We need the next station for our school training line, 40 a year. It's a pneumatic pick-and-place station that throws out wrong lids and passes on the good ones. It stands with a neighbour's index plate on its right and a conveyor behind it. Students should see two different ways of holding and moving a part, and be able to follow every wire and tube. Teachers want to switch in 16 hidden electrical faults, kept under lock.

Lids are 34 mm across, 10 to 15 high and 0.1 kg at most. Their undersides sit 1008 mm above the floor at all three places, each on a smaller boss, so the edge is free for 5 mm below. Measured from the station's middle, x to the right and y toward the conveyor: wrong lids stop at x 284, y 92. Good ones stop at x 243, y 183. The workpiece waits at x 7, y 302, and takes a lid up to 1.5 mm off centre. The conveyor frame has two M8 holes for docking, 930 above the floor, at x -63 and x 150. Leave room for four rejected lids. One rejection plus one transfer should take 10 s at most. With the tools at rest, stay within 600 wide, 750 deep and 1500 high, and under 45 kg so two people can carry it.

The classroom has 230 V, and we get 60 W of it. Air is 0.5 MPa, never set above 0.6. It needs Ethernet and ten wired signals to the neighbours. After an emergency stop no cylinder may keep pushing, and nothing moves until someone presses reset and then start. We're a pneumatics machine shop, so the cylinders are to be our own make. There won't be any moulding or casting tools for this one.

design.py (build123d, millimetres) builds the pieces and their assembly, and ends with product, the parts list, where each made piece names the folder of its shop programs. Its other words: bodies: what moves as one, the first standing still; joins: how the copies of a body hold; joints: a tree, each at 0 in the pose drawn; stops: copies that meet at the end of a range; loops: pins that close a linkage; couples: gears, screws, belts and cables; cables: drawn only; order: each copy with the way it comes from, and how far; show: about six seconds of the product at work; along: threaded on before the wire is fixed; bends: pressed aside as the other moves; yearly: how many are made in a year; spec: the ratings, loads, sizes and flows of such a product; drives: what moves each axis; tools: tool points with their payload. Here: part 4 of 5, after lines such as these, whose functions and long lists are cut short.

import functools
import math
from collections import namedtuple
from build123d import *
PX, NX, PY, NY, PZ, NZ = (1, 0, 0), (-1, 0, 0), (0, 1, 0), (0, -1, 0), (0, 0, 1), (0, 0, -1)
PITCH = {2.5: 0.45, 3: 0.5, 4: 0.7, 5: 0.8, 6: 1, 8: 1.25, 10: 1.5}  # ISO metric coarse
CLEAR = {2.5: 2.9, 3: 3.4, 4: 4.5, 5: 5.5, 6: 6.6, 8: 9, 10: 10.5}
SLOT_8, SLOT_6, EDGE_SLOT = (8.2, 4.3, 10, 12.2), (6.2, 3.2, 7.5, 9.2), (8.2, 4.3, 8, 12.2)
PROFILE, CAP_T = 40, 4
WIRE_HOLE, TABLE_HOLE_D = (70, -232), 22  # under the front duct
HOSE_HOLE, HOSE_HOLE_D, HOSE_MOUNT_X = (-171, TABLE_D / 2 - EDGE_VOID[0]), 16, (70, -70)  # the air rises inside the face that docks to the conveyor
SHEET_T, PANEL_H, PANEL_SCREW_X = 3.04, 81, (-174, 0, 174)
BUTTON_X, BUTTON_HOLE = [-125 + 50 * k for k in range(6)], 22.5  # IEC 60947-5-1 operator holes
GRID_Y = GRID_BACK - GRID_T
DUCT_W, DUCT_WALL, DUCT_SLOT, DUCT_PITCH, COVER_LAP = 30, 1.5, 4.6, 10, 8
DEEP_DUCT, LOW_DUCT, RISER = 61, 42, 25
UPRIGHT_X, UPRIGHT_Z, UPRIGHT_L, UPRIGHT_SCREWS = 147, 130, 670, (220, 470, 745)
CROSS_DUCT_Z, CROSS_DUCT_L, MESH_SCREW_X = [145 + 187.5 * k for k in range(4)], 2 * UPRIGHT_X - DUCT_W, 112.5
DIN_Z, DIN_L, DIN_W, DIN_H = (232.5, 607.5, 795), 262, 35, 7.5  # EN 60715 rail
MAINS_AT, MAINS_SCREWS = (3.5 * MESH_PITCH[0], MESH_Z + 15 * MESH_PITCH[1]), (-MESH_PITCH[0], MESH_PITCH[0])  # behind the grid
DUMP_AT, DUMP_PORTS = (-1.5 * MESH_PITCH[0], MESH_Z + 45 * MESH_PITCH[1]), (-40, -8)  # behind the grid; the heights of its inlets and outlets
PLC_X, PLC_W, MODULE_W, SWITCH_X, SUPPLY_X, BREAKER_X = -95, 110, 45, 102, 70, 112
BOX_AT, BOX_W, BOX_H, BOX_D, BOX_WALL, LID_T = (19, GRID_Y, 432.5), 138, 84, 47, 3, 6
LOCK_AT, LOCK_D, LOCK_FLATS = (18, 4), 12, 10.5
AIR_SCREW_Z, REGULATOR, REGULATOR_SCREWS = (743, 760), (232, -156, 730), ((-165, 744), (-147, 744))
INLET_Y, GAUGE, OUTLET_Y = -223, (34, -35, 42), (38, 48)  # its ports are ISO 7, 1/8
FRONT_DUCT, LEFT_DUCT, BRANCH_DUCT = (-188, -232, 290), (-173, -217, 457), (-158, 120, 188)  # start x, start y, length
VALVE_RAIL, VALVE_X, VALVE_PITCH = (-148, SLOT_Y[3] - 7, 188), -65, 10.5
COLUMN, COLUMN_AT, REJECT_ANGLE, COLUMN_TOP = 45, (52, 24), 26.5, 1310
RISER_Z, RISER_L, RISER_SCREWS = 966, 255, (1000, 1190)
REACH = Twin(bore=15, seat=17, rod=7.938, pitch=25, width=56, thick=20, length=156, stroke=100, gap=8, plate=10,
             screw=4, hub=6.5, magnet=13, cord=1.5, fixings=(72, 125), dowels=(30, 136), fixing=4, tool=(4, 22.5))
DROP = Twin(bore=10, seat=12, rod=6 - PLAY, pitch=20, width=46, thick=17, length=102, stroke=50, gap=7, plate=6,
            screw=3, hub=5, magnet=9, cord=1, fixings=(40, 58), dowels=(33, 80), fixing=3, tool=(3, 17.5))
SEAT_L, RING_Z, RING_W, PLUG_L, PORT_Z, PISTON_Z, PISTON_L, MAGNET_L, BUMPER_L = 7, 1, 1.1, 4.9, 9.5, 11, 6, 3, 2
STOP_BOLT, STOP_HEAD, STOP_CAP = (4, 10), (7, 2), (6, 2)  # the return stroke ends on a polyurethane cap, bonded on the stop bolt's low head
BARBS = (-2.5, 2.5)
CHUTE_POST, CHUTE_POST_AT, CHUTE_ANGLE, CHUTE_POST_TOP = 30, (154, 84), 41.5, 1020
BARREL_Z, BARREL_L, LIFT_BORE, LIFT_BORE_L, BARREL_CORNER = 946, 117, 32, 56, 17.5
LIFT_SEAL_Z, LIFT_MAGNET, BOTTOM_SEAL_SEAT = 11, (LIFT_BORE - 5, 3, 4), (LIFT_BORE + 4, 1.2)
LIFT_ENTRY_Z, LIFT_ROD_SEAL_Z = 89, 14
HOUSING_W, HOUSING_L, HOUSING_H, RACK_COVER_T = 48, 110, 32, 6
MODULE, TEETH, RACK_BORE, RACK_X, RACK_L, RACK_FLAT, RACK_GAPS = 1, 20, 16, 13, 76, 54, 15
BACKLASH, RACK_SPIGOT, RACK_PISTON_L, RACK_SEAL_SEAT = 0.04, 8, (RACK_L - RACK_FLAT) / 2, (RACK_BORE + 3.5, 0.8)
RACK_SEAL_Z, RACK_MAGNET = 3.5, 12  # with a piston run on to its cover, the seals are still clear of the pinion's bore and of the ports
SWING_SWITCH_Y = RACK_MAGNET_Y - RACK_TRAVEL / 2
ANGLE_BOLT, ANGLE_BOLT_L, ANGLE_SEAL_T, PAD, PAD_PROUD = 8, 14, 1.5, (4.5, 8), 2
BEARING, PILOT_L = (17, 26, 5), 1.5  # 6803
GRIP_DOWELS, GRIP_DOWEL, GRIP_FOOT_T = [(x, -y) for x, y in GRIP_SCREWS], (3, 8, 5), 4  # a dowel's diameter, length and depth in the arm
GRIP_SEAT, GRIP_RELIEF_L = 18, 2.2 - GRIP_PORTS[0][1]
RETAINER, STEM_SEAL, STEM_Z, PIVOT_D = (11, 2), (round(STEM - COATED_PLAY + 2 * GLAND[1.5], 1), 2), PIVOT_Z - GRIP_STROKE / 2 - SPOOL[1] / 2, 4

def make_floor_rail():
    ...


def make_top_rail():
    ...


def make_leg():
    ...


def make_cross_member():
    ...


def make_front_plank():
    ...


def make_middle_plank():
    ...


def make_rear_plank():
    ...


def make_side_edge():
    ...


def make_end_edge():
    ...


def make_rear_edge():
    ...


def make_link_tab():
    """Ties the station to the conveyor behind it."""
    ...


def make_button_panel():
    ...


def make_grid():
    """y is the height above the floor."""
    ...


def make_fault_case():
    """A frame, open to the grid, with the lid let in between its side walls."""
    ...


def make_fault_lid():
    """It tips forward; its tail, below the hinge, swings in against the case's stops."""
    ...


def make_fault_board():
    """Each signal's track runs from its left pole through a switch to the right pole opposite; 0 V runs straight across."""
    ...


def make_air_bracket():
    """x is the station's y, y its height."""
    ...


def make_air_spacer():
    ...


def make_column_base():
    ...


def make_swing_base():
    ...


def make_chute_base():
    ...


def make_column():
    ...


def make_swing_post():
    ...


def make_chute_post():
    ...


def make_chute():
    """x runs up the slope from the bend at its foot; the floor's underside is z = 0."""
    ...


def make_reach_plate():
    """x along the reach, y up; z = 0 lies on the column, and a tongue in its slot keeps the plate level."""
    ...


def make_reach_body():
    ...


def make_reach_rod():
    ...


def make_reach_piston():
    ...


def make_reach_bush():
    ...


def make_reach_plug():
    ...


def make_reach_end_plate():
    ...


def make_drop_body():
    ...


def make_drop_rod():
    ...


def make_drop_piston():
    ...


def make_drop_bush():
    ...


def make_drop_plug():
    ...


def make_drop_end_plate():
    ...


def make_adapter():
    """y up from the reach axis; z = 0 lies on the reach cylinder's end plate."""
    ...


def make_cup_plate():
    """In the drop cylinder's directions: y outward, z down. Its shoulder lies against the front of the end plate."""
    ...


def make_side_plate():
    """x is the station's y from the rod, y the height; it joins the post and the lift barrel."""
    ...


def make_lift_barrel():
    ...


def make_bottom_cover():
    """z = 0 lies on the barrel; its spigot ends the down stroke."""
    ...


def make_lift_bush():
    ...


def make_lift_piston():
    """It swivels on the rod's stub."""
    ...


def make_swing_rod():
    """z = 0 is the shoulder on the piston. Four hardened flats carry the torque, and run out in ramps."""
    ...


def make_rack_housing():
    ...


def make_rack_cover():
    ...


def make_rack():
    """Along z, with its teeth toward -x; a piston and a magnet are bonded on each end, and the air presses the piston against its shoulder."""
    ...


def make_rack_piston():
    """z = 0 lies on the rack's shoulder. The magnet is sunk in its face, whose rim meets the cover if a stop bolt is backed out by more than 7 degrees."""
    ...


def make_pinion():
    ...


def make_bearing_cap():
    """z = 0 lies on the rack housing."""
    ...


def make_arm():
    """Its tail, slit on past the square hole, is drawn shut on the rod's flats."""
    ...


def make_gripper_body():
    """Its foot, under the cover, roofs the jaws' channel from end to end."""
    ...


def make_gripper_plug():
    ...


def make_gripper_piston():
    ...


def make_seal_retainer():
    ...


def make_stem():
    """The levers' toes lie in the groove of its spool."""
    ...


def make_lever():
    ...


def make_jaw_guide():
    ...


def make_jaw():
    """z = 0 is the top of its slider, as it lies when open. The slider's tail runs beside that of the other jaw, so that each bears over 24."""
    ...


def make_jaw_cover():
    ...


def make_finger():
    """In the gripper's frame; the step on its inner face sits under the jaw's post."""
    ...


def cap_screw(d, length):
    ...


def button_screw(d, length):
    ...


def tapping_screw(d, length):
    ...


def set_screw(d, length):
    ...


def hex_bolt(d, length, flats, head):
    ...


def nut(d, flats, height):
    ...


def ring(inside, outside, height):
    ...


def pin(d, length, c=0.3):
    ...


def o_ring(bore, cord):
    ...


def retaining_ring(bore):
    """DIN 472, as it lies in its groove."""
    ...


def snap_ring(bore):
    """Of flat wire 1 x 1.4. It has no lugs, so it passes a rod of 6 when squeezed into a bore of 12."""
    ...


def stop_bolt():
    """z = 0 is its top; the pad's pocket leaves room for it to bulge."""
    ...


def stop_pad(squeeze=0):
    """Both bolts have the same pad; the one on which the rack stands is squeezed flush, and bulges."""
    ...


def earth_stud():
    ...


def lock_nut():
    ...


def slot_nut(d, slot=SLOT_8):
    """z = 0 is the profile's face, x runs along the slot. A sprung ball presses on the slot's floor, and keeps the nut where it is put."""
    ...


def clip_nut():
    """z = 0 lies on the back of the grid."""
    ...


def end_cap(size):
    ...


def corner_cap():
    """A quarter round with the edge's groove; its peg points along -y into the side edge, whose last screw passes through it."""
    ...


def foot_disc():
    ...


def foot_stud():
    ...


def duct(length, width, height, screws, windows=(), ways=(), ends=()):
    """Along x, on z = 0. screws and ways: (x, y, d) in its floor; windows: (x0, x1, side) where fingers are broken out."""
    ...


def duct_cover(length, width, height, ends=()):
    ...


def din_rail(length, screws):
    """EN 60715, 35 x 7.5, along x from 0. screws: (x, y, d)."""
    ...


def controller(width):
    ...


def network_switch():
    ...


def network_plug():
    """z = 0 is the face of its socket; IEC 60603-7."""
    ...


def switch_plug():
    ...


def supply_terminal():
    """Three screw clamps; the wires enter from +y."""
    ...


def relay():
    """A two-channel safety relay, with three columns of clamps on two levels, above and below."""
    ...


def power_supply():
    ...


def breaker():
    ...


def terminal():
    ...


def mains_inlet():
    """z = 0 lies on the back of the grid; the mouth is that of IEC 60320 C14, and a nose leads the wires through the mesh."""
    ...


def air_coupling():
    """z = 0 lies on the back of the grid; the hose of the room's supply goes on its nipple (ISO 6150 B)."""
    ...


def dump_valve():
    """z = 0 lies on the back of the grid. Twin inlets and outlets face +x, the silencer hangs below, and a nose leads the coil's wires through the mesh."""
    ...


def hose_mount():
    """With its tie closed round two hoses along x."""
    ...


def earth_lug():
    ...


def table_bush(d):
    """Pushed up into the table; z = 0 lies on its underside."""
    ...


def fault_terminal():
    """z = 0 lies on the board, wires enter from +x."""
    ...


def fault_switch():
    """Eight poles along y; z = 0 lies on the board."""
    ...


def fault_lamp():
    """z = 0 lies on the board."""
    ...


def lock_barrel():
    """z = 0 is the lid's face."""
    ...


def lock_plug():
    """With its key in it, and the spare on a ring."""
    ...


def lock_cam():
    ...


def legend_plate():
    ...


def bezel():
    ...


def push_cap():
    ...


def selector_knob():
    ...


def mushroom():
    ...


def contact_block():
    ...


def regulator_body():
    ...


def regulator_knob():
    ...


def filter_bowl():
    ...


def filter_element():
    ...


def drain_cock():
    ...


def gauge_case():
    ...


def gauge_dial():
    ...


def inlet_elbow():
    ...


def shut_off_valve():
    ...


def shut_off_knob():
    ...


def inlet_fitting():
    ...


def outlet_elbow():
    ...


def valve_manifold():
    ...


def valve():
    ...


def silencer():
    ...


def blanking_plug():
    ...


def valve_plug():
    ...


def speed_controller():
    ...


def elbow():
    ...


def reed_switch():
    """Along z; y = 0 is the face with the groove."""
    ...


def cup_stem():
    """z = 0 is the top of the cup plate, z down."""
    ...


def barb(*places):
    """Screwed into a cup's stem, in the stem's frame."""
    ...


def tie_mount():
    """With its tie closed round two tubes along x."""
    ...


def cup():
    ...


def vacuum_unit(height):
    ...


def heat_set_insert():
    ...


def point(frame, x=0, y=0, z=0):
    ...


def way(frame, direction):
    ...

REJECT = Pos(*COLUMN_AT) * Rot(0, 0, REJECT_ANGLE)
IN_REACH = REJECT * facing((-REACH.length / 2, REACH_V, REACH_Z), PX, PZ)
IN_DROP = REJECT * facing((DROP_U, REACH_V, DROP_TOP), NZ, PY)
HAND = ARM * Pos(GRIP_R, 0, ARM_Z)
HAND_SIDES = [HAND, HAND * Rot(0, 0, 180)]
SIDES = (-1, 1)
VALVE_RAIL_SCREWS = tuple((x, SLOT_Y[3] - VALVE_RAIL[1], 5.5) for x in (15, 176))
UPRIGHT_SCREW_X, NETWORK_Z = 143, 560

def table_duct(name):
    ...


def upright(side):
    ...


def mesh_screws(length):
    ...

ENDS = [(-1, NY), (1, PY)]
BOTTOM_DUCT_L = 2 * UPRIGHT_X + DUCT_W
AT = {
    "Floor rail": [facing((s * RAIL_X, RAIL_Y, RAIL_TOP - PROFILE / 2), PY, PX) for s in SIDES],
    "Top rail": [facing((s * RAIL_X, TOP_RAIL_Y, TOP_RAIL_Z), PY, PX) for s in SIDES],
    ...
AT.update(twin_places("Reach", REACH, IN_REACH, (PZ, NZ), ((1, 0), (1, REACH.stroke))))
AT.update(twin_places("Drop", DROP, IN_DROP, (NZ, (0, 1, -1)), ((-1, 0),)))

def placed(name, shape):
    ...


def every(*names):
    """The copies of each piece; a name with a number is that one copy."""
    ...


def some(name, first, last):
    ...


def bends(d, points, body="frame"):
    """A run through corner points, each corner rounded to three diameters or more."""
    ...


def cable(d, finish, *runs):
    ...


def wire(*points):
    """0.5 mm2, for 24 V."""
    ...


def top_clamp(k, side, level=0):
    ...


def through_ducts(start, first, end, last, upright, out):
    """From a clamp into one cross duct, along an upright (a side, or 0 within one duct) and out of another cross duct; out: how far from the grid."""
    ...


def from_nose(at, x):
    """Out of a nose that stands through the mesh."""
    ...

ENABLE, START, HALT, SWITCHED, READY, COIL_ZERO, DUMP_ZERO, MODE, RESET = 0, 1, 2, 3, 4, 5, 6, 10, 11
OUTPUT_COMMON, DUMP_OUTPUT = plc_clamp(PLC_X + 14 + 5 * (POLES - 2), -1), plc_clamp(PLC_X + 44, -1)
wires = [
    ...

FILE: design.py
    wire(*through_ducts(DUMP_OUTPUT, 2, from_nose(DUMP_AT, -6)[:1], 3, -1, 11)), wire(*through_ducts(top_clamp(DUMP_ZERO, -1), 3, from_nose(DUMP_AT, 2)[:1], 3, 0, 14)),
    # network: from the controller to the switch, and from the switch up the duct, where the line's cable comes in
    cable(5, "#a39d98 plastic", bends(5, [(PLC_X + 22, GRID_Y - 68, 579), (PLC_X + 22, GRID_Y - 68, 545), (PLC_X + 14, GRID_Y - 86, 492), (-40, GRID_Y - 40, 482), (60, GRID_Y - 40, 492), (85, GRID_Y - 70, 500), (100, GRID_Y - 72, 545),
                                          (SWITCH_X + 6, GRID_Y - 128, 556), (SWITCH_X + 13, GRID_Y - 126, 585.5), point(AT["Network plug"][0], z=20)])),
    cable(5, "#c9c0bc plastic", bends(5, [point(AT["Network plug"][1], z=20), (SWITCH_X + 13, GRID_Y - 134, 600.5), (SWITCH_X + 24, GRID_Y - 134, NETWORK_Z - 4), (SWITCH_X + 24, GRID_Y - 70, NETWORK_Z),
                                          (SWITCH_X + 20, GRID_Y - 40, NETWORK_Z), (UPRIGHT_X + 8, GRID_Y - 30, NETWORK_Z), (UPRIGHT_X + 8, GRID_Y - 30, UPRIGHT_Z + UPRIGHT_L)])),
]


if __name__ == "__main__":
    assembly = Compound(children=[
        *placed("Floor rail", make_floor_rail()),  # Floor rail
        *placed("Top rail", make_top_rail()),  # Top rail
        *placed("Leg", make_leg()),  # Leg
        *placed("Cross member", make_cross_member()),  # Cross member
        *placed("Front plank", make_front_plank()),  # Front plank
        *placed("Middle plank", make_middle_plank()),  # Middle plank
        *placed("Rear plank", make_rear_plank()),  # Rear plank
        *placed("Side edge", make_side_edge()),  # Side edge
        *placed("End edge", make_end_edge()),  # End edge
        *placed("Rear edge", make_rear_edge()),  # Rear edge
        *placed("Column", make_column()),  # Column
        *placed("Swing post", make_swing_post()),  # Swing post
        *placed("Chute post", make_chute_post()),  # Chute post
        *placed("Lower leg screw", cap_screw(8, 45)),  # Lower leg screw
        *placed("Upper leg screw", cap_screw(8, 45)),  # Upper leg screw
        *placed("Cross screw", button_screw(8, 20)),  # Cross screw
        *placed("Rail cap", end_cap(PROFILE)),  # Rail cap
        *placed("Foot disc", foot_disc()),  # Foot disc
        *placed("Foot stud", foot_stud()),  # Foot stud
        *placed("Foot washer", ring(10.5, 20, 2)),  # Foot washer
        *placed("Foot nut", nut(10, 16, 8.4)),  # Foot nut
        *placed("Side edge screw", cap_screw(4, 30)),  # Side edge screw
        *placed("End edge screw", cap_screw(4, 30)),  # End edge screw
        *placed("Corner cap", corner_cap()),  # Corner cap
        *placed("Table screw", cap_screw(6, 35)),  # Table screw
        *placed("Table nut", slot_nut(6)),  # Table nut
        *placed("Duct nut", slot_nut(5)),  # Duct nut
        *placed("Edge nut", slot_nut(5)),  # Edge nut
        *placed("Leg nut", slot_nut(5)),  # Leg nut
        *placed("Column nut", slot_nut(5)),  # Column nut
        *placed("Post nut", slot_nut(5)),  # Post nut
        *placed("Link tab", make_link_tab()),  # Link tab
        *placed("Tab screw", button_screw(5, 12)),  # Tab screw
        *placed("Button panel", make_button_panel()),  # Button panel
        *placed("Panel screw", button_screw(5, 12)),  # Panel screw
        *placed("Stop collar", ring(BUTTON_HOLE, 60, 1.5)),  # Stop collar
        *placed("Legend plate", legend_plate()),  # Legend plate
        *placed("Stop bezel", bezel()),  # Stop bezel
        *placed("Stop mushroom", mushroom()),  # Stop mushroom
        *placed("Selector bezel", bezel()),  # Selector bezel
        *placed("Selector knob", selector_knob()),  # Selector knob
        *placed("Start bezel", bezel()),  # Start bezel
        *placed("Start cap", push_cap()),  # Start cap
        *placed("Halt bezel", bezel()),  # Halt bezel
        *placed("Halt cap", push_cap()),  # Halt cap
        *placed("Reset bezel", bezel()),  # Reset bezel
        *placed("Reset cap", push_cap()),  # Reset cap
        *placed("Contact block", contact_block()),  # Contact block
        *placed("Stop contact block", contact_block()),  # Stop contact block
        *placed("Break contact block", contact_block()),  # Break contact block
        *placed("Twin contact block", contact_block()),  # Twin contact block
        *placed("Grid", make_grid()),  # Grid
        *placed("Grid screw", button_screw(5, 10)),  # Grid screw
        *placed("Left upright duct", upright(-1)),  # Left upright duct
        *placed("Right upright duct", upright(1)),  # Right upright duct
        *placed("Left upright cover", duct_cover(UPRIGHT_L, DUCT_W, DEEP_DUCT, (1, 0))),  # Left upright cover
        *placed("Right upright cover", duct_cover(UPRIGHT_L, DUCT_W, DEEP_DUCT, (-1, 0))),  # Right upright cover
        *placed("Low duct", duct(BOTTOM_DUCT_L, DUCT_W, DEEP_DUCT, mesh_screws(BOTTOM_DUCT_L), ends=(-1, -1))),  # Low duct
        *placed("Low cover", duct_cover(BOTTOM_DUCT_L, DUCT_W, DEEP_DUCT, (-1, -1))),  # Low cover

        *placed("Cross duct", duct(CROSS_DUCT_L, DUCT_W, DEEP_DUCT, mesh_screws(CROSS_DUCT_L))),  # Cross duct
        *placed("Cross cover", duct_cover(CROSS_DUCT_L, DUCT_W, DEEP_DUCT)),  # Cross cover
        *placed("Device rail", din_rail(DIN_L, mesh_screws(DIN_L))),  # Device rail
        *placed("Clip nut", clip_nut()),  # Clip nut
        *placed("Clip screw", button_screw(4, 8)),  # Clip screw
        *placed("Controller", controller(PLC_W)),  # Controller
        *placed("Signal module", controller(MODULE_W)),  # Signal module
        *placed("Network switch", network_switch()),  # Network switch
        *placed("Switch plug", switch_plug()),  # Switch plug
        *placed("Network plug", network_plug()),  # Network plug
        *placed("Relay", relay()),  # Relay
        *placed("Power supply", power_supply()),  # Power supply
        *placed("Supply terminal", supply_terminal()),  # Supply terminal
        *placed("Breaker", breaker()),  # Breaker
        *placed("Terminal", terminal()),  # Terminal
        *placed("Earth terminal", terminal()),  # Earth terminal
        *placed("Fault case", make_fault_case()),  # Fault case
        *placed("Fault lid", make_fault_lid()),  # Fault lid
        *placed("Fault board", make_fault_board()),  # Fault board
        *placed("Fault terminal", fault_terminal()),  # Fault terminal
        *placed("Fault switch", fault_switch()),  # Fault switch
        *placed("Fault lamp", fault_lamp()),  # Fault lamp
        *placed("Case insert", heat_set_insert()),  # Case insert
        *placed("Board screw", cap_screw(3, 6)),  # Board screw
        *placed("Case washer", ring(3.2, 12, 1)),  # Case washer
        *placed("Case screw", cap_screw(3, 8)),  # Case screw
        *placed("Hinge screw", tapping_screw(2.9, 16)),  # Hinge screw
        *placed("Mains inlet", mains_inlet()),  # Mains inlet
        *placed("Air coupling", air_coupling()),  # Air coupling
        *placed("Dump valve", dump_valve()),  # Dump valve
        *placed("Earth stud", earth_stud()),  # Earth stud
        *placed("Earth lug", earth_lug()),  # Earth lug
        *placed("Earth nut", lock_nut()),  # Earth nut
        *placed("Table bush", table_bush(TABLE_HOLE_D)),  # Table bush
        *placed("Hose bush", table_bush(HOSE_HOLE_D)),  # Hose bush
        *placed("Hose mount", hose_mount()),  # Hose mount
        *placed("Lock barrel", lock_barrel()),  # Lock barrel
        *placed("Lock plug", lock_plug()),  # Lock plug
        *placed("Lock cam", lock_cam()),  # Lock cam
        *placed("Lock nut", nut(LOCK_D, 15, 3)),  # Lock nut
        *placed("Cam screw", button_screw(3, 5)),  # Cam screw
        *placed("Air bracket", make_air_bracket()),  # Air bracket
        *placed("Air bracket screw", button_screw(5, 16)),  # Air bracket screw
        *placed("Air spacer", make_air_spacer()),  # Air spacer
        *placed("Regulator screw", cap_screw(4, 25)),  # Regulator screw
        *placed("Regulator", regulator_body()),  # Regulator
        *placed("Regulator knob", regulator_knob()),  # Regulator knob
        *placed("Filter bowl", filter_bowl()),  # Filter bowl
        *placed("Filter element", filter_element()),  # Filter element
        *placed("Drain cock", drain_cock()),  # Drain cock
        *placed("Gauge case", gauge_case()),  # Gauge case
        *placed("Gauge dial", gauge_dial()),  # Gauge dial
        *placed("Inlet elbow", inlet_elbow()),  # Inlet elbow
        *placed("Shut off valve", shut_off_valve()),  # Shut off valve
        *placed("Shut off knob", shut_off_knob()),  # Shut off knob
        *placed("Inlet fitting", inlet_fitting()),  # Inlet fitting
        *placed("Outlet elbow", outlet_elbow()),  # Outlet elbow
        *placed("Front duct", table_duct("Front")),  # Front duct
        *placed("Front cover", duct_cover(FRONT_DUCT[2], DUCT_W, LOW_DUCT)),  # Front cover
        *placed("Left duct", table_duct("Left")),  # Left duct
        *placed("Left cover", duct_cover(LEFT_DUCT[2], DUCT_W, LOW_DUCT)),  # Left cover
        *placed("Branch duct", table_duct("Branch")),  # Branch duct
        *placed("Branch cover", duct_cover(BRANCH_DUCT[2], DUCT_W, LOW_DUCT)),  # Branch cover
        *placed("Duct screw", button_screw(5, 10)),  # Duct screw
        *placed("Valve rail", din_rail(VALVE_RAIL[2], VALVE_RAIL_SCREWS)),  # Valve rail
        *placed("Manifold", valve_manifold()),  # Manifold
        *placed("Valve", valve()),  # Valve
        *placed("Valve plug", valve_plug()),  # Valve plug
        *placed("Silencer", silencer()),  # Silencer
        *placed("Blanking plug", blanking_plug()),  # Blanking plug
        *placed("Base washer", ring(6.4, 12, 1.6)),  # Base washer
        *placed("Base screw", cap_screw(6, 20)),  # Base screw
        *placed("Column base", make_column_base()),  # Column base
        *placed("Swing base", make_swing_base()),  # Swing base
        *placed("Chute base", make_chute_base()),  # Chute base
        *placed("Reach plate", make_reach_plate()),  # Reach plate
        *placed("Adapter", make_adapter()),  # Adapter
        *placed("Cup plate", make_cup_plate()),  # Cup plate
        *placed("Side plate", make_side_plate()),  # Side plate
        *placed("Arm", make_arm()),  # Arm
        *placed("Post dowel", pin(8, 20, 0.8)),  # Post dowel
        *placed("Chute dowel", pin(6, 16, 0.6)),  # Chute dowel
        *placed("Reach dowel", pin(REACH.fixing, 14, 0.4)),  # Reach dowel
        *placed("Adapter dowel", pin(DROP.fixing, 10)),  # Adapter dowel
        *placed("Gripper dowel", pin(*GRIP_DOWEL[:2])),  # Gripper dowel
        *placed("Post screw", button_screw(8, 25)),  # Post screw
        *placed("Chute post screw", button_screw(6, 20)),  # Chute post screw
        *placed("Post cap", end_cap(COLUMN)),  # Post cap
        *placed("Chute post cap", end_cap(CHUTE_POST)),  # Chute post cap
        *placed("Chute", make_chute()),  # Chute
        *placed("Chute nut", slot_nut(4, SLOT_6)),  # Chute nut
        *placed("Chute screw", button_screw(4, 8)),  # Chute screw
        *placed("Riser duct", duct(RISER_L, RISER, RISER, tuple((z - RISER_Z, 0, CLEAR[5]) for z in RISER_SCREWS))),  # Riser duct
        *placed("Riser cover", duct_cover(RISER_L, RISER, RISER)),  # Riser cover
        *placed("Riser screw", button_screw(5, 10)),  # Riser screw
        *placed("Reach plate screw", button_screw(5, 20)),  # Reach plate screw
        *placed("Ejector", vacuum_unit(16)),  # Ejector
        *placed("Vacuum switch", vacuum_unit(14)),  # Vacuum switch
        *placed("Unit screw", cap_screw(3, 20)),  # Unit screw
        *placed("Reach body", make_reach_body()),  # Reach body
        *placed("Reach end plate", make_reach_end_plate()),  # Reach end plate
        *placed("Reach rod", make_reach_rod()),  # Reach rod
        *placed("Reach piston", make_reach_piston()),  # Reach piston
        *placed("Reach bush", make_reach_bush()),  # Reach bush
        *placed("Reach plug", make_reach_plug()),  # Reach plug
        *placed("Reach rod screw", button_screw(4, 12)),  # Reach rod screw
        *placed("Reach piston screw", button_screw(4, 16)),  # Reach piston screw
        *placed("Reach piston seal", o_ring(12, 1.5)),  # Reach piston seal
        *placed("Reach bush seal", o_ring(13.5, 1)),  # Reach bush seal
        *placed("Reach rod seal", o_ring(8, 1.5)),  # Reach rod seal
        *placed("Reach plug seal", o_ring(14, 1)),  # Reach plug seal
        *placed("Reach magnet", ring(REACH.hub + 0.1, REACH.magnet, MAGNET_L)),  # Reach magnet
        *placed("Reach bumper", ring(0.96 * REACH.rod, REACH.magnet, BUMPER_L)),  # Reach bumper
        *placed("Reach ring", retaining_ring(REACH.seat)),  # Reach ring
        *placed("Reach stop bolt", hex_bolt(*STOP_BOLT, *STOP_HEAD)),  # Reach stop bolt
        *placed("Reach stop cap", pin(*STOP_CAP)),  # Reach stop cap
        *placed("Reach stop nut", nut(4, 7, 2)),  # Reach stop nut
        *placed("Reach port plug", set_screw(5, 5)),  # Reach port plug
        *placed("Reach throttle", speed_controller()),  # Reach throttle
        *placed("Reach switch", reed_switch()),  # Reach switch
        *placed("Reach screw", cap_screw(4, 25)),  # Reach screw
        *placed("Drop body", make_drop_body()),  # Drop body
        *placed("Drop end plate", make_drop_end_plate()),  # Drop end plate
        *placed("Drop rod", make_drop_rod()),  # Drop rod
        *placed("Drop piston", make_drop_piston()),  # Drop piston
        *placed("Drop bush", make_drop_bush()),  # Drop bush
        *placed("Drop plug", make_drop_plug()),  # Drop plug
        *placed("Drop rod screw", button_screw(3, 10)),  # Drop rod screw
        *placed("Drop piston screw", button_screw(3, 16)),  # Drop piston screw
        *placed("Drop piston seal", o_ring(7, 1.5)),  # Drop piston seal
        *placed("Drop bush seal", o_ring(8.5, 1)),  # Drop bush seal
        *placed("Drop rod seal", o_ring(6, 1)),  # Drop rod seal
        *placed("Drop plug seal", o_ring(9, 1)),  # Drop plug seal
        *placed("Drop magnet", ring(DROP.hub + 0.1, DROP.magnet, MAGNET_L)),  # Drop magnet
        *placed("Drop bumper", ring(0.96 * DROP.rod, DROP.magnet, BUMPER_L)),  # Drop bumper
        *placed("Drop ring", snap_ring(DROP.seat)),  # Drop ring
        *placed("Drop stop bolt", hex_bolt(*STOP_BOLT, *STOP_HEAD)),  # Drop stop bolt
        *placed("Drop stop cap", pin(*STOP_CAP)),  # Drop stop cap
        *placed("Drop stop nut", nut(4, 7, 2)),  # Drop stop nut
        *placed("Drop port plug", set_screw(5, 5)),  # Drop port plug
        *placed("Drop throttle", speed_controller()),  # Drop throttle
        *placed("Drop switch", reed_switch()),  # Drop switch
        *placed("Drop screw", cap_screw(3, 20)),  # Drop screw
        *placed("Adapter screw", cap_screw(4, 12)),  # Adapter screw
        *placed("Cup plate screw", button_screw(3, 10)),  # Cup plate screw
        *placed("Cup stem", cup_stem()),  # Cup stem
        *placed("Cup", cup()),  # Cup
        *placed("Cup nut", nut(6, 10, 3)),  # Cup nut
        *placed("Single barb", barb(0)),  # Single barb
        *placed("Twin barb", barb(*BARBS)),  # Twin barb
        *placed("Side plate screw", cap_screw(5, 12)),  # Side plate screw
        *placed("Barrel screw", button_screw(5, 16)),  # Barrel screw
        *placed("Lift barrel", make_lift_barrel()),  # Lift barrel
        *placed("Bottom cover", make_bottom_cover()),  # Bottom cover
        *placed("Bottom seal", o_ring(32, 1.5)),  # Bottom seal
        *placed("Bottom screw", cap_screw(4, 20)),  # Bottom screw
        *placed("Lift bush", make_lift_bush()),  # Lift bush
        *placed("Lift rod seal", o_ring(12, 1.5)),  # Lift rod seal
        *placed("Lift piston", make_lift_piston()),  # Lift piston
        *placed("Upper lift bumper", ring(14, 22, BUMPER_L)),  # Upper lift bumper
        *placed("Lower lift bumper", ring(21, 30, BUMPER_L)),  # Lower lift bumper
        *placed("Lift magnet", ring(LIFT_MAGNET[0], LIFT_BORE - 0.8, LIFT_MAGNET[2])),  # Lift magnet
        *placed("Lift piston seal", o_ring(29, 1.5)),  # Lift piston seal
        *placed("Swivel seal", o_ring(8, 1.5)),  # Swivel seal
        *placed("Swivel washer", ring(5.3, 15, 1.2)),  # Swivel washer
        *placed("Swivel screw", cap_screw(5, 10)),  # Swivel screw
        *placed("Swing rod", make_swing_rod()),  # Swing rod
        *placed("Lift switch", reed_switch()),  # Lift switch
        *placed("Lift throttle", speed_controller()),  # Lift throttle
        *placed("Rack housing", make_rack_housing()),  # Rack housing
        *placed("Rack", make_rack()),  # Rack
        *placed("Rack piston", make_rack_piston()),  # Rack piston
        *placed("Rack piston seal", o_ring(13, 1.5)),  # Rack piston seal
        *placed("Rack magnet", ring(RACK_SPIGOT + 0.1, RACK_MAGNET, MAGNET_L)),  # Rack magnet
        *placed("Rack cover", make_rack_cover()),  # Rack cover
        *placed("Rack cover seal", o_ring(17.5, 1)),  # Rack cover seal
        *placed("Rack cover screw", button_screw(3, 12)),  # Rack cover screw
        *placed("Angle screw", stop_bolt()),  # Angle screw
        *placed("Squeezed angle pad", stop_pad(PAD_PROUD)),  # Squeezed angle pad
        *placed("Angle pad", stop_pad()),  # Angle pad
        *placed("Angle seal", ring(ANGLE_BOLT, 14, ANGLE_SEAL_T)),  # Angle seal
        *placed("Angle nut", nut(ANGLE_BOLT, 13, 4)),  # Angle nut
        *placed("Swing switch", reed_switch()),  # Swing switch
        *placed("Swing throttle", speed_controller()),  # Swing throttle
        *placed("Pinion", make_pinion()),  # Pinion
        *placed("Bearing inner ring", ring(BEARING[0], 19.9, BEARING[2])),  # Bearing inner ring
        *placed("Bearing outer ring", ring(20.4, BEARING[1], BEARING[2])),  # Bearing outer ring
        *placed("Bearing cap", make_bearing_cap()),  # Bearing cap
        *placed("Bearing cap screw", cap_screw(4, 45)),  # Bearing cap screw
        *placed("Pinch screw", cap_screw(4, 25)),  # Pinch screw
        *placed("Tie mount", tie_mount()),  # Tie mount
        *placed("Gripper body", make_gripper_body()),  # Gripper body
        *placed("Gripper screw", cap_screw(4, 16)),  # Gripper screw
        *placed("Gripper plug", make_gripper_plug()),  # Gripper plug
        *placed("Gripper plug seal", o_ring(15, 1)),  # Gripper plug seal
        *placed("Gripper ring", retaining_ring(GRIP_SEAT)),  # Gripper ring
        *placed("Gripper piston", make_gripper_piston()),  # Gripper piston
        *placed("Gripper piston seal", o_ring(13, 1.5)),  # Gripper piston seal
        *placed("Stem screw", button_screw(3, 16)),  # Stem screw
        *placed("Stem", make_stem()),  # Stem
        *placed("Seal retainer", make_seal_retainer()),  # Seal retainer
        *placed("Stem seal", o_ring(6, 1.5)),  # Stem seal
        *placed("Lever", make_lever()),  # Lever
        *placed("Lever pin", pin(PIVOT_D, 24, 0.4)),  # Lever pin
        *placed("Jaw guide", make_jaw_guide()),  # Jaw guide
        *placed("Guide screw", cap_screw(2.5, 20)),  # Guide screw
        *placed("Jaw cover", make_jaw_cover()),  # Jaw cover
        *placed("Jaw cover screw", button_screw(3, 8)),  # Jaw cover screw
        *placed("Jaw", make_jaw()),  # Jaw
        *placed("Finger", make_finger()),  # Finger
        *placed("Finger screw", cap_screw(3, 10)),  # Finger screw
        *placed("Gripper elbow", elbow()),  # Gripper elbow
    ])


# ---------------------------------------------------------------- the product
def made(material, finish, *names):
    return {name: {"folder": name.lower().replace(" ", "_"), "material": material, "finish": finish} for name in names}


def bought(what, finish=None, grams=None, **more):
    return {"bought": what, **({"finish": finish, "grams": grams} if finish else {}), **more}


def plated(what):
    return {"bought": what, "finish": "zinc steel"}


def male(d, start, end, pitch=None):
    return {"male": True, "d": d, "pitch": pitch or PITCH[d], "from": start, "to": end}


def female(d, start, end, pitch=None):
    return {**male(d, start, end, pitch), "male": False}


def pipe(outside, start, end):
    """ISO 7, 1/8."""
    return (male if outside else female)(9.7, start, end, 0.907)


INLET = INLET_Y - REGULATOR[1]
BEZEL_THREAD, PORT_THREAD, BARB_THREAD = [male(22, (0, 0, -18), (0, 0, 0), 1)], [male(5, (0, 0, -3.5), (0, 0, 0))], [male(3, (0, 0, -2.5), (0, 0, -6))]
REGULATOR_THREADS = [pipe(False, (0, -20, 6), (0, -12, 6)), pipe(False, (0, 20, -4), (0, 12, -4)),
                     *[female(4, (-20, y - REGULATOR[1], z - REGULATOR[2]), (-8, y - REGULATOR[1], z - REGULATOR[2])) for y, z in REGULATOR_SCREWS]]
T_NUT = {d: bought(f"slot nut M{d} with spring ball, slot 8", "zinc steel", 7, threads=[female(d, (0, 0, -2.3), (0, 0, -8.3))]) for d in (5, 6)}
THROTTLE = bought("elbow speed controller M5 for tube 4, meter-out", "white plastic", 7, threads=PORT_THREAD)
BUMPER_BOLT = bought("bumper bolt M4x10 with polyurethane cap, 90 Shore A", "zinc steel", 2, threads=[male(STOP_BOLT[0], (0, 0, -STOP_BOLT[1]), (0, 0, 0))])
BUMPER_CAP = bought(BUMPER_BOLT["bought"], "black rubber", 0.1, material="TPU")
REED_SWITCH = bought("reed switch 24 V 40 mA with groove clip and screw", "dark grey plastic", 3)
PIECES = {
    **made("aluminium 6063-T6", "anodised aluminium", "Floor rail", "Top rail", "Leg", "Cross member", "Front plank", "Middle plank", "Rear plank", "Side edge", "End edge", "Rear edge", "Column", "Swing post", "Chute post", "Reach body", "Drop body", "Lift barrel", "Rack housing"),
    **made("aluminium 5052-H32", "anodised aluminium", "Link tab", "Button panel"),
    **made("galvanised steel DX51D", "#6f7072 zinc steel", "Grid"),
    **made("PA12", "#a9a9b0 plastic", "Fault case"),
    **made("PA12", "#d2d2da plastic", "Fault lid"),
    **made("FR4", "green plastic", "Fault board"),
    **made("aluminium 6061-T6", "anodised aluminium", "Air bracket", "Air spacer", "Column base", "Swing base", "Chute base", "Reach plate", "Adapter", "Cup plate", "Side plate", "Arm", "Reach end plate", "Drop end plate", "Gripper body"),
    **made("stainless steel 304", "stainless steel", "Chute"),
    **made("hardened shaft steel", "chrome", "Reach rod", "Drop rod"),
    **made("aluminium 6061-T6", "aluminium", "Reach piston", "Reach plug", "Drop piston", "Drop plug", "Lift piston", "Gripper piston", "Gripper plug"),
    **made("phosphor bronze", "bronze", "Reach bush", "Drop bush", "Lift bush", "Rack piston"),
    **made("aluminium 6061-T6", "#18181a anodised aluminium", "Bottom cover", "Rack cover", "Bearing cap", "Finger"),
    **made("alloy steel 42CrMo4", "blackened steel", "Swing rod", "Jaw"),
    **made("alloy steel 42CrMo4", "steel", "Rack", "Pinion", "Stem", "Lever"),
    **made("brass C360", "brass", "Seal retainer"),
    **made("aluminium 7075-T6", "anodised aluminium", "Jaw guide"),
    **made("PA12", "black plastic", "Jaw cover"),
    "Lower leg screw": plated("ISO4762 M8x45"),
    "Upper leg screw": plated("ISO4762 M8x45"),
    "Cross screw": plated("ISO7380 M8x20"),
    "Rail cap": bought("profile end cap 40x40", "black plastic", 6, material="PA6"),
    "Foot disc": bought("levelling foot 80 M10", "black plastic", 60, material="PA6"),
    "Foot stud": bought("levelling foot 80 M10", "zinc steel", 80, threads=[male(10, (0, 0, 116), (0, 0, 30))]),
    "Foot washer": bought("ISO7089 M10"),
    "Foot nut": bought("ISO4032 M10"),
    "Side edge screw": plated("ISO4762 M4x30"),
    "End edge screw": plated("ISO4762 M4x30"),
    "Corner cap": bought("profile corner cap R35 with pinned peg", "black plastic", 14, material="PA6"),
    "Table screw": plated("ISO4762 M6x35"),
    "Table nut": T_NUT[6],
    "Duct nut": T_NUT[5],
    "Edge nut": T_NUT[5],
    "Leg nut": T_NUT[5],
    "Column nut": T_NUT[5],
    "Post nut": T_NUT[5],
    "Tab screw": plated("ISO7380 M5x12"),
    "Panel screw": plated("ISO7380 M5x12"),
    "Stop collar": bought("emergency stop legend disc 60", "#e6c81e plastic", 4, material="PVC"),
    "Legend plate": bought("legend plate holder 30x43", "black plastic", 3, material="ABS"),
    "Stop bezel": bought("emergency stop head 22 mm, latching, mushroom 40", "chrome", 22, threads=BEZEL_THREAD),
    "Stop mushroom": bought("emergency stop head 22 mm, latching, mushroom 40", "#e0301e plastic", 14, material="PA6"),
    "Selector bezel": bought("selector head 22 mm, two positions", "chrome", 22, threads=BEZEL_THREAD),
    "Selector knob": bought("selector head 22 mm, two positions", "black plastic", 4, material="PA6"),
    "Start bezel": bought("push button head 22 mm, green", "chrome", 22, threads=BEZEL_THREAD),
    "Start cap": bought("push button head 22 mm, green", "#1c9a78 plastic", 4, material="PA6"),
    "Halt bezel": bought("push button head 22 mm, red", "chrome", 22, threads=BEZEL_THREAD),
    "Halt cap": bought("push button head 22 mm, red", "#e0301e plastic", 4, material="PA6"),
    "Reset bezel": bought("push button head 22 mm, blue", "chrome", 22, threads=BEZEL_THREAD),
    "Reset cap": bought("push button head 22 mm, blue", "#1546c8 plastic", 4, material="PA6"),
    **{name: bought(f"contact block {kind}, 24 V 3 A, with fixing ring", "dark grey plastic", 28, material="PA6", threads=[female(22, (0, 0, -SHEET_T), (0, 0, -20), 1)])
       for name, kind in (("Contact block", "1 NO"), ("Stop contact block", "2 NC, positive opening"), ("Break contact block", "1 NC, positive opening"), ("Twin contact block", "2 NO"))},
    "Grid screw": plated("ISO7380 M5x10"),
    "Left upright duct": bought("slotted wiring duct 30x60, 670 long", "#8f8884 plastic", 170, material="PVC"),
    "Right upright duct": bought("slotted wiring duct 30x60, 670 long", "#8f8884 plastic", 170, material="PVC"),
    "Left upright cover": bought("duct cover 30, 670 long", "#8f8884 plastic", 50, material="PVC", flexible=True),
    "Right upright cover": bought("duct cover 30, 670 long", "#8f8884 plastic", 50, material="PVC", flexible=True),
    "Low duct": bought("slotted wiring duct 30x60, 324 long", "#8f8884 plastic", 76, material="PVC"),
    "Low cover": bought("duct cover 30, 324 long", "#8f8884 plastic", 22, material="PVC", flexible=True),
    "Cross duct": bought("slotted wiring duct 30x60, 264 long", "#8f8884 plastic", 68, material="PVC"),
    "Cross cover": bought("duct cover 30, 264 long", "#8f8884 plastic", 20, material="PVC", flexible=True),
    "Device rail": bought("mounting rail EN 60715 35x7.5, 262 long", "zinc steel", 88),
    "Clip nut": bought("clip nut M4 for perforated plate", "zinc steel", 4, threads=[female(4, (0, 0, 1.2), (0, 0, -3))]),
    "Clip screw": plated("ISO7380 M4x8"),
    "Controller": bought("PLC 24 V 12 W, 14 inputs, 10 outputs of 0.5 A, with rail clip", "#4a505c plastic", 415, material="PC-ABS V0"),
    "Signal module": bought("PLC signal module 24 V 2.5 W, 8 inputs, 8 outputs, with rail clip", "#4a505c plastic", 210, material="PC-ABS V0"),
    "Network switch": bought("Ethernet switch 24 V 3 W, with supply plug and rail clip", "black paint", 180),
    "Switch plug": bought("Ethernet switch 24 V 3 W, with supply plug and rail clip", "#3f9a4a plastic", 4, material="PA6 V0"),
    "Network plug": bought("RJ45 plug with latching clip and boot", "#a39d98 plastic", 5, material="PC"),
    "Relay": bought("safety relay 24 V 2 W, two channels, monitored reset, 2 NO contacts 6 A, with rail clip", "dark grey plastic", 150, material="PA6 V0"),
    "Power supply": bought("power supply 230 V to 24 V 2.5 A 60 W, with rail clip", "#cdbfb0 plastic", 330, material="PC-ABS V0"),
    "Supply terminal": bought("power supply 230 V to 24 V 2.5 A 60 W, with rail clip", "black plastic", 8, material="PA6 V0"),
    "Breaker": bought("two-pole circuit breaker 230 V 2 A, with rail clip", "light grey plastic", 110, material="PA6 V0"),
    "Terminal": bought("two-level terminal 2.5 mm2 24 A, with rail clip", "#a89888 plastic", 10, material="PA6 V0"),
    "Earth terminal": bought("earth terminal 2.5 mm2, with rail clip", "#8fae3a plastic", 14, material="PA6 V0"),
    "Fault terminal": bought("pluggable terminal block 18-way 3.5 mm 8 A", "#3f8a5a plastic", 18, material="PA6 V0"),
    "Fault switch": bought("DIP switch 8-way, 24 V 25 mA", "black plastic", 2),
    "Fault lamp": bought("LED 5 mm, green, 24 V 10 mA with built-in resistor", "green plastic", 0.3),
    "Case insert": bought("INSERT M3x5"),
    "Board screw": plated("ISO4762 M3x6"),
    "Case washer": bought("wide washer 3.2x12x1", "zinc steel", 1),
    "Case screw": plated("ISO4762 M3x8"),
    "Hinge screw": plated("TAPPING 2.9x16"),
    "Mains inlet": bought("appliance inlet IEC 60320 C14 250 V 10 A with fuse 4 A, in a housing", "black plastic", 40, material="PA6 V0", threads=[female(3, (x, 0, 0), (x, 0, -8)) for x in MAINS_SCREWS]),
    "Air coupling": bought("panel coupling, nipple ISO 6150 B to tube 6", "nickel", 60, threads=[female(3, (x, 0, 0), (x, 0, -8)) for x in MAINS_SCREWS]),
    "Dump valve": bought("soft-start and dump valve 3/2 NC, solenoid 24 V 1 W, with silencer and push-in ports 6", "light grey paint", 270, threads=[female(3, (x, 0, 0), (x, 0, -8)) for x in MAINS_SCREWS]),
    "Earth stud": bought("STUD M5x12"),
    "Earth lug": bought("toothed ring terminal M5 for 2.5 mm2, tinned copper", "zinc steel", 2, material="copper"),
    "Earth nut": bought("ISO7040 M5"),
    "Hose bush": bought("rubber cable grommet 16", "black rubber", 2, material="rubber EPDM"),
    "Hose mount": bought("adhesive tie mount 20x20 with cable tie", "black plastic", 1.5, material="PA6"),
    "Table bush": bought("rubber cable grommet 22", "black rubber", 3, material="rubber EPDM"),
    "Lock barrel": bought("cam lock 12 with keys", "chrome", 14, threads=[male(LOCK_D, (0, 0, -LID_T - 3), (0, 0, 0), 1)]),
    "Lock plug": bought("cam lock 12 with keys", "nickel", 18, threads=[female(3, (0, 0, -LID_T - 4.9), (0, 0, 1.1 - LID_T))]),
    "Lock cam": bought("cam 32 for cam lock", "zinc steel", 5),
    "Lock nut": bought("thin nut M12x1", "nickel", 2, threads=[female(LOCK_D, (0, 0, 0), (0, 0, 3), 1)]),
    "Cam screw": plated("ISO7380 M3x5"),
    "Air bracket screw": plated("ISO7380 M5x16"),
    "Regulator screw": plated("ISO4762 M4x25"),
    "Regulator": bought("filter-regulator 1/8, 5 um, 0.85 MPa, with gauge", "#b8b4a8 paint", 130, threads=REGULATOR_THREADS),
    "Regulator knob": bought("filter-regulator 1/8, 5 um, 0.85 MPa, with gauge", "black plastic", 30),
    "Filter bowl": bought("filter-regulator 1/8, 5 um, 0.85 MPa, with gauge", "clear", 22, material="PC"),
    "Filter element": bought("filter-regulator 1/8, 5 um, 0.85 MPa, with gauge", "white plastic", 6),
    "Drain cock": bought("filter-regulator 1/8, 5 um, 0.85 MPa, with gauge", "black plastic", 3),
    "Gauge case": bought("filter-regulator 1/8, 5 um, 0.85 MPa, with gauge", "black paint", 55),
    "Gauge dial": bought("filter-regulator 1/8, 5 um, 0.85 MPa, with gauge", "white paint", 4),
    "Inlet elbow": bought("extended elbow R1/8", "nickel", 50, threads=[pipe(True, (0, -13, 6), (0, -20, 6)), pipe(False, (0, INLET, -6), (0, INLET, 1))]),
    "Shut off valve": bought("finger valve 3/2, 1/8", "white plastic", 25, threads=[pipe(True, (0, INLET, 0), (0, INLET, -6)), pipe(False, (0, INLET, -54), (0, INLET, -47))]),
    "Shut off knob": bought("finger valve 3/2, 1/8", "#4f9be6 plastic", 3),
    "Inlet fitting": bought("self-sealing push-in fitting R1/8 for tube 6", "brass", 22, threads=[pipe(True, (0, INLET, -48), (0, INLET, -54))]),
    "Outlet elbow": bought("push-in twin elbow R1/8 for two tubes 6", "white plastic", 22, threads=[pipe(True, (0, 13, -4), (0, 20, -4))]),
    "Front duct": bought("slotted wiring duct 30x40, 290 long", "#bdb4b4 plastic", 55, material="PVC"),
    "Front cover": bought("duct cover 30, 290 long", "#bdb4b4 plastic", 22, material="PVC", flexible=True),
    "Left duct": bought("slotted wiring duct 30x40, 457 long", "#bdb4b4 plastic", 87, material="PVC"),
    "Left cover": bought("duct cover 30, 457 long", "#bdb4b4 plastic", 34, material="PVC", flexible=True),
    "Branch duct": bought("slotted wiring duct 30x40, 188 long", "#bdb4b4 plastic", 36, material="PVC"),
    "Branch cover": bought("duct cover 30, 188 long", "#bdb4b4 plastic", 14, material="PVC", flexible=True),
    "Duct screw": plated("ISO7380 M5x10"),
    "Valve rail": bought("mounting rail EN 60715 35x7.5, 188 long", "zinc steel", 63),
    "Manifold": bought("valve manifold, six 5/2 solenoid valves 24 V 0.4 W, with plug and rail clip", "#efe9ea plastic", 380),
    "Valve": bought("valve manifold, six 5/2 solenoid valves 24 V 0.4 W, with plug and rail clip", "#e6e2dc plastic", 55),
    "Valve plug": bought("valve manifold, six 5/2 solenoid valves 24 V 0.4 W, with plug and rail clip", "#e4dede plastic", 35),
    "Silencer": bought("plug-in silencer 8", "white plastic", 4, material="HDPE"),
    "Blanking plug": bought("blanking plug for push-in port 4", "white plastic", 0.3, material="PP"),
    "Base washer": bought("ISO7089 M6"),
    "Base screw": plated("ISO4762 M6x20"),
    "Post dowel": bought("ISO2338 8x20"),
    "Chute dowel": bought("ISO2338 6x16"),
    "Reach dowel": bought("ISO2338 4x14"),
    "Adapter dowel": bought("ISO2338 3x10"),
    "Gripper dowel": bought("ISO2338 3x8"),
    "Post screw": plated("ISO7380 M8x25"),
    "Chute post screw": plated("ISO7380 M6x20"),
    "Post cap": bought("profile end cap 45x45", "black plastic", 8, material="PA6"),
    "Chute post cap": bought("profile end cap 30x30", "black plastic", 4, material="PA6"),
    "Chute nut": bought("slot nut M4 with spring ball, slot 6", "zinc steel", 4, threads=[female(4, (0, 0, -1.2), (0, 0, -6.2))]),
    "Chute screw": plated("ISO7380 M4x8"),
    "Riser duct": bought("slotted wiring duct 25x25, 255 long", "#8f8884 plastic", 32, material="PVC"),
    "Riser cover": bought("duct cover 25, 255 long", "#8f8884 plastic", 17, material="PVC", flexible=True),
    "Riser screw": plated("ISO7380 M5x10"),
    "Reach plate screw": plated("ISO7380 M5x20"),
    "Ejector": bought("vacuum ejector with silencer, nozzle 0.5, -88 kPa", "white plastic", 20),
    "Vacuum switch": bought("vacuum switch 24 V 40 mA, two-wire", "light grey plastic", 15),
    "Unit screw": plated("ISO4762 M3x20"),
    "Reach rod screw": plated("ISO7380 M4x12"),
    "Reach piston screw": plated("ISO7380 M4x16"),
    "Reach piston seal": bought("ORING 12x1.5"),
    "Reach bush seal": bought("ORING 13.5x1"),
    "Reach rod seal": bought("ORING 8x1.5"),
    "Reach plug seal": bought("ORING 14x1"),
    "Reach magnet": bought("ring magnet 13x6.6x3, NdFeB, axial", "black", 1),
    "Reach bumper": bought("rubber bumper washer 13x8x2", "black rubber", 0.2, material="rubber NBR"),
    "Reach ring": bought("retaining ring DIN 472 17x1", "blackened steel", 0.5, material="spring steel", flexible=True),
    "Reach stop bolt": BUMPER_BOLT,
    "Reach stop cap": BUMPER_CAP,
    "Reach stop nut": bought("ISO4035 M4"),
    "Reach port plug": bought("ISO4026 M5x5"),
    "Reach throttle": THROTTLE,
    "Reach switch": REED_SWITCH,
    "Reach screw": plated("ISO4762 M4x25"),
    "Drop rod screw": plated("ISO7380 M3x10"),
    "Drop piston screw": plated("ISO7380 M3x16"),
    "Drop piston seal": bought("ORING 7x1.5"),
    "Drop bush seal": bought("ORING 8.5x1"),
    "Drop rod seal": bought("ORING 6x1"),
    "Drop plug seal": bought("ORING 9x1"),
    "Drop magnet": bought("ring magnet 9x5.1x3, NdFeB, axial", "black", 1),
    "Drop bumper": bought("rubber bumper washer 9x6x2", "black rubber", 0.2, material="rubber NBR"),
    "Drop ring": bought("flat-wire snap ring 1x1.4 for bore 12, without lugs", "blackened steel", 0.5, material="spring steel", flexible=True),
    "Drop stop bolt": BUMPER_BOLT,
    "Drop stop cap": BUMPER_CAP,
    "Drop stop nut": bought("ISO4035 M4"),
    "Drop port plug": bought("ISO4026 M5x5"),
    "Drop throttle": THROTTLE,
    "Drop switch": REED_SWITCH,
    "Drop screw": plated("ISO4762 M3x20"),
    "Adapter screw": plated("ISO4762 M4x12"),
    "Cup plate screw": plated("ISO7380 M3x10"),
    "Cup stem": bought("vacuum cup 8 with M6 stem and M3 port", "nickel", 8, threads=[male(6, (0, 0, -6), (0, 0, 11)), female(3, (0, 0, -6), (0, 0, -1.5))]),
    "Cup": bought("vacuum cup 8 with M6 stem and M3 port", "black rubber", 0.5, material="rubber NBR"),
    "Cup nut": bought("ISO4035 M6"),
    "Single barb": bought("barb fitting M3 for tube 4, with gasket", "nickel", 2, threads=BARB_THREAD),
    "Twin barb": bought("twin barb fitting M3 for two tubes 4, with gasket", "nickel", 2, threads=BARB_THREAD),
    "Side plate screw": plated("ISO4762 M5x12"),
    "Barrel screw": plated("ISO7380 M5x16"),
    "Bottom seal": bought("ORING 32x1.5"),
    "Bottom screw": plated("ISO4762 M4x20"),
    "Lift rod seal": bought("ORING 12x1.5"),
    "Upper lift bumper": bought("rubber bumper washer 22x14x2", "black rubber", 0.6, material="rubber NBR"),
    "Lower lift bumper": bought("rubber bumper washer 30x21x2", "black rubber", 0.9, material="rubber NBR"),
    "Lift magnet": bought("rubber magnet band 27x31x4, split", "black rubber", 3, material="rubber NBR"),
    "Lift piston seal": bought("ORING 29x1.5"),
    "Swivel seal": bought("ORING 8x1.5"),
    "Swivel washer": bought("wide washer ISO 7093 5.3x15", "zinc steel", 1.5),
    "Swivel screw": plated("ISO4762 M5x10"),
    "Lift switch": REED_SWITCH,
    "Lift throttle": THROTTLE,
    "Rack piston seal": bought("ORING 13x1.5"),
    "Rack magnet": bought("ring magnet 12x8.1x3, NdFeB, axial", "black", 1),
    "Rack cover seal": bought("ORING 17.5x1"),
    "Rack cover screw": plated("ISO7380 M3x12"),
    "Angle screw": bought("stop bolt M8x14 with polyurethane bumper, 85 Shore A", "blackened steel", 4, threads=[male(ANGLE_BOLT, (0, 0, -ANGLE_BOLT_L), (0, 0, 0))]),
    **{name: bought("stop bolt M8x14 with polyurethane bumper, 85 Shore A", "black rubber", 0.15, material="TPU") for name in ("Squeezed angle pad", "Angle pad")},
    "Angle seal": bought("thread-seal washer M8, steel with NBR lip", "zinc steel", 1),
    "Angle nut": bought("ISO4035 M8"),
    "Swing switch": REED_SWITCH,
    "Swing throttle": THROTTLE,
    "Bearing inner ring": bought("BEARING 6803"),
    "Bearing outer ring": bought("BEARING 6803"),
    "Bearing cap screw": plated("ISO4762 M4x45"),
    "Pinch screw": plated("ISO4762 M4x25"),
    "Tie mount": bought("adhesive tie mount 12x12 with cable tie", "black plastic", 0.5, material="PA6"),
    "Gripper screw": plated("ISO4762 M4x16"),
    "Gripper plug seal": bought("ORING 15x1"),
    "Gripper ring": bought("retaining ring DIN 472 18x1", "blackened steel", 0.5, material="spring steel", flexible=True),
    "Gripper piston seal": bought("ORING 13x1.5"),
    "Stem screw": plated("ISO7380 M3x16"),
    "Stem seal": bought("ORING 6x1.5"),
    "Lever pin": bought("ISO2338 4x24"),
    "Guide screw": plated("ISO4762 M2.5x20"),
    "Jaw cover screw": plated("ISO7380 M3x8"),
    "Finger screw": plated("ISO4762 M3x10"),
    "Gripper elbow": bought("push-in elbow M5 for tube 4", "white plastic", 3, threads=PORT_THREAD),
}
PIECES["Rack cover"]["threads"] = [female(ANGLE_BOLT, (RACK_X, 0, RACK_COVER_T), (RACK_X, 0, 0))]


def put(what, direction=None, travel=40, frame=Location(), **more):
    step = {"put": every(what) if isinstance(what, str) else every(*what), **more}
    return {**step, "from": way(frame, direction), "travel": travel} if direction else step


def one_by_one(name, direction=PZ, travel=40):
    """Each copy comes along its own axis."""
    return [put(copy, direction, travel, place) for copy, place in zip(every(name), AT[name])]


def group(name, steps, direction, travel, frame=Location()):
    return [{"group": name, "steps": steps}, put("@" + name, direction, travel, frame)]


def switch_in(copy, along, out):
    """Through its groove's entry, and along the groove."""
    return put(copy, path=[along, [10 * v for v in out]])


# Bores, rods, sliding seals, teeth, flats, levers and jaws go together with lithium soap grease (NLGI 2); each cylinder is then tried for leaks and free running
def twin_steps(n, c, frame):
    """Seals, pistons and bushes are built aside; all goes in along the bores."""
    far, steps = c.length + 40, [put(f"{n} body")]
    for k in (1, 2):
        def one(what):
            return f"{n} {what}-{k}"
        steps += group(f"{n} slide {k}", [put(one("rod")), put(one("bumper"), NZ, 10, frame), put(one("magnet"), NZ, 10, frame), put(one("piston"), NZ, 15, frame), put(one("piston seal"), NZ, 10, frame), put(one("piston screw"), NZ, 25, frame)], NZ, far, frame)
        steps += group(f"{n} guide {k}", [put(one("bush")), put(one("rod seal"), NZ, 10, frame), put(one("bush seal"), NZ, 15, frame)], PZ, 70, frame)
        steps += group(f"{n} closure {k}", [put(one("plug")), put(one("plug seal"), PZ, 10, frame)], NZ, 15, frame)
    return steps + [put(some(f"{n} ring", 1, 2), NZ, 10, frame), put(some(f"{n} ring", 3, 4), PZ, 25, frame),
                    *group(f"{n} stop", [put([f"{n} stop bolt", f"{n} stop cap"]), put(f"{n} stop nut", NZ, 15, frame)], PZ, 30, frame),
                    put(f"{n} end plate", PZ, 15, frame), put(f"{n} rod screw", PZ, 20, frame), put(f"{n} port plug", NX, 10, frame), put(f"{n} throttle", PX, 10, frame), *[put(copy, NZ, far, frame) for copy in every(f"{n} switch")[::-1]]]


STAND = [
    put("Floor rail"), put("Leg", PZ), put("Lower leg screw", NZ, 50), put("Leg nut", PZ, 760),
    *group("cross members", [put("Cross member"), put(some("Cross screw", 1, 2), NX), put(some("Cross screw", 3, 4), PX)], PZ, 720),
    put("Top rail", PZ), put("Upper leg screw", PZ, 60), put(some("Rail cap", 1, 4), NY), put(some("Rail cap", 5, 8), PY),
]

TABLE = [
    put("Front plank"), put("Middle plank", PY), put("Rear plank", PY), put("Table nut", PX, 400), put("Duct nut", NX, 400),
    put("End edge", NY), put("Rear edge", PY), put("Edge nut", PX, 400), put(some("End edge screw", 1, 2), NY, 50), put(some("End edge screw", 3, 4), PY, 50),
    *[s for k, out in ((1, NX), (2, PX)) for s in group(f"side edge {k}", [put(f"Side edge-{k}"), put(f"Corner cap-{k}", NY), put(f"Corner cap-{k + 2}", PY)], out, 40)],
    put(some("Side edge screw", 1, 6), NX, 50), put(some("Side edge screw", 7, 12), PX, 50),
    put("Link tab", PY), put("Tab screw", PY), put(["Table bush", "Hose bush", "Hose mount"], NZ),
]
FAULT_BOX = [
    put("Fault case"), put("Case insert", PY), put("Fault lid", NY), put("Hinge screw-1", NX), put("Hinge screw-2", PX),
    put(["Lock barrel", "Lock plug"], NY), put("Lock nut", PY, 60), put("Lock cam", PY, 60), put("Cam screw", PY, 60),
    *group("fault board", [put("Fault board"), put(["Fault terminal", "Fault switch", "Fault lamp"], NY)], PY, 40), put("Board screw", PY),
]
GRID = [
    put("Grid"), put("Earth stud", PY), put("Earth lug", NY), put("Earth nut", NY), put("Clip nut", PY),
    put(["Left upright duct", "Right upright duct"], NY, 70), put(["Low duct", "Cross duct"], NY, 70), put("Device rail", NY, 70), put("Clip screw", NY, 80),
    *group("fault box", FAULT_BOX, NY, 80), put(some("Case washer", 1, 4), PY), put(some("Case screw", 1, 4), PY),
    put(["Mains inlet", "Air coupling", "Dump valve"], PY), put(some("Case washer", 5, 10), NY, 70), put(some("Case screw", 5, 10), NY, 70),
    put(["Controller", "Signal module", "Breaker", "Relay"], NY, 90), put(["Network switch", "Switch plug"], NY, 90), put(["Power supply", "Supply terminal"], NY, 110), put("Network plug", NY, 20),
    *one_by_one("Terminal", PZ, 90), *one_by_one("Earth terminal", PZ, 90),
]
PANEL = [
    put("Button panel"), put(["Stop collar", "Legend plate"], NY), put(["Stop bezel", "Stop mushroom"], NY), *[put([f"Selector bezel-{k}", f"Selector knob-{k}"], NY) for k in (1, 2)],
    *[put([f"{n} bezel", f"{n} cap"], NY) for n in ("Start", "Halt", "Reset")], put(["Contact block", "Stop contact block", "Break contact block", "Twin contact block"], PY),
]
AIR_UNIT = [
    put(["Regulator", "Regulator knob", "Filter bowl", "Filter element", "Drain cock", "Gauge case", "Gauge dial"]), put("Inlet elbow", NY), put("Outlet elbow", PY),
    put(["Shut off valve", "Shut off knob"], NZ), put("Inlet fitting", NZ), put("Air spacer", NX), put("Air bracket", NX), put("Regulator screw", NX),
]
REJECT_UNIT = [
    put("Column base"), put("Post dowel-1", PZ), put("Column", PZ), put("Post screw-1", NZ), put("Column nut", PZ, 330), put("Post cap-1", PZ),
]
HANDLER = [
    *group("cylinder plate", [put("Reach plate"), put("Reach dowel", NY, 20, REJECT), put(["Ejector", "Vacuum switch"], PY, 30, REJECT), put("Unit screw", PY, 30, REJECT)], NY, 40, REJECT), put("Reach plate screw", NY, 40, REJECT),
    *group("reach cylinder", twin_steps("Reach", REACH, IN_REACH), NY, 40, REJECT), put("Reach screw", NY, 40, REJECT),
    *group("adapter", [put("Adapter"), put("Adapter dowel", PX, 20, REJECT)], PX, 30, REJECT), put("Adapter screw", PX, 30, REJECT),
    *group("drop cylinder", [*twin_steps("Drop", DROP, IN_DROP), *group("cup head", [
        put("Cup plate"), *[s for k in (1, 2, 3) for s in group(f"cup {k}", [put([f"Cup stem-{k}", f"Cup-{k}"]), put(f"Cup nut-{k}", PZ, 30)], NZ, 30)], put(some("Cup nut", 4, 6), PZ, 30), put(["Single barb", "Twin barb"], PZ, 20)], NZ, 30), put("Cup plate screw", NZ, 50)], PX, 40, REJECT),
    put("Drop screw", PX, 40, REJECT),
]
RACK_UNIT = [
    put("Rack housing"), *group("rack", [put("Rack"), put("Rack piston-1", NY, 15), put("Rack piston seal-1", NY, 15), put("Rack magnet-1", NY, 15)], NY, 90),
    *group("second piston", [put("Rack piston-2"), put("Rack piston seal-2", PY, 15)], PY, 60), put("Rack magnet-2", PY, 60), put("Pinion", PZ),
    put(["Bearing inner ring-1", "Bearing outer ring-1"], NZ), put(["Bearing inner ring-2", "Bearing outer ring-2"], PZ),
    *[s for k, (_, out) in enumerate(ENDS, 1) for s in (put(f"Rack cover seal-{k}", out), put(f"Rack cover-{k}", out), put(some("Rack cover screw", 4 * k - 3, 4 * k), out), put([f"Angle screw-{k}", ("Squeezed angle pad", "Angle pad")[k - 1]], out), put(f"Angle seal-{k}", out), put(f"Angle nut-{k}", out))],
    put("Swing throttle", NX), *[switch_in(copy, [0, -2 * s * SWING_SWITCH_Y, 0], PX) for copy, s in zip(every("Swing switch"), SIDES)],
]
SWING_UNIT = [
    put("Lift barrel"), *group("lift bush", [put("Lift bush"), put("Lift rod seal", PZ, 15)], NZ, 80),
    *group("lift slide", [put("Swing rod"), *group("lift piston", [put("Lift piston"), put("Swivel seal", PZ, 15), put("Lift piston seal", PZ, 15), put("Lift magnet", NZ, 15),
                                                                    put("Upper lift bumper", PZ, 15), put("Lower lift bumper", NZ, 15)], NZ, 30), put("Swivel washer", NZ), put("Swivel screw", NZ)], NZ, 230),
    put("Bottom seal", NZ), put("Bottom cover", NZ), put("Bottom screw", NZ), put("Lift throttle-1", NX), put("Lift throttle-2", PY),
    *[switch_in(copy, [0, 0, BARREL_Z + LIFT_ENTRY_Z - point(place)[2]], NX) for copy, place in zip(every("Lift switch"), AT["Lift switch"])],
    *group("rack unit", RACK_UNIT, PZ, 110), put("Bearing cap", PZ, 80), put("Bearing cap screw", PZ, 120), put("Side plate", PX), put("Barrel screw", PX),
]
GRIPPER_STEPS = [
    put("Gripper body"), put("Stem seal", PZ), put("Seal retainer", PZ), put("Stem", NZ),
    *group("gripper piston", [put("Gripper piston"), put("Gripper piston seal", PZ, 15)], PZ, 40), put("Stem screw", PZ),
    *group("gripper plug", [put("Gripper plug"), put("Gripper plug seal", NZ, 15)], PZ, 20), put("Gripper ring", PZ, 15),
    *[put(f"Lever-{k}", PX, 30, side) for k, side in enumerate(HAND_SIDES, 1)], put("Lever pin", NY, 40, HAND),
    put("Jaw-1", NZ), put("Jaw-2", NZ), put("Jaw guide", NZ, 50), put("Guide screw", NZ, 60), put("Jaw cover", NZ, 60), put("Jaw cover screw", NZ, 40),
    *[s for k, side in enumerate(HAND_SIDES, 1) for s in (put(f"Finger-{k}", PX, 20, side), put(some("Finger screw", 2 * k - 1, 2 * k), PX, 20, side))], put("Gripper elbow", PX, 20, HAND),
]
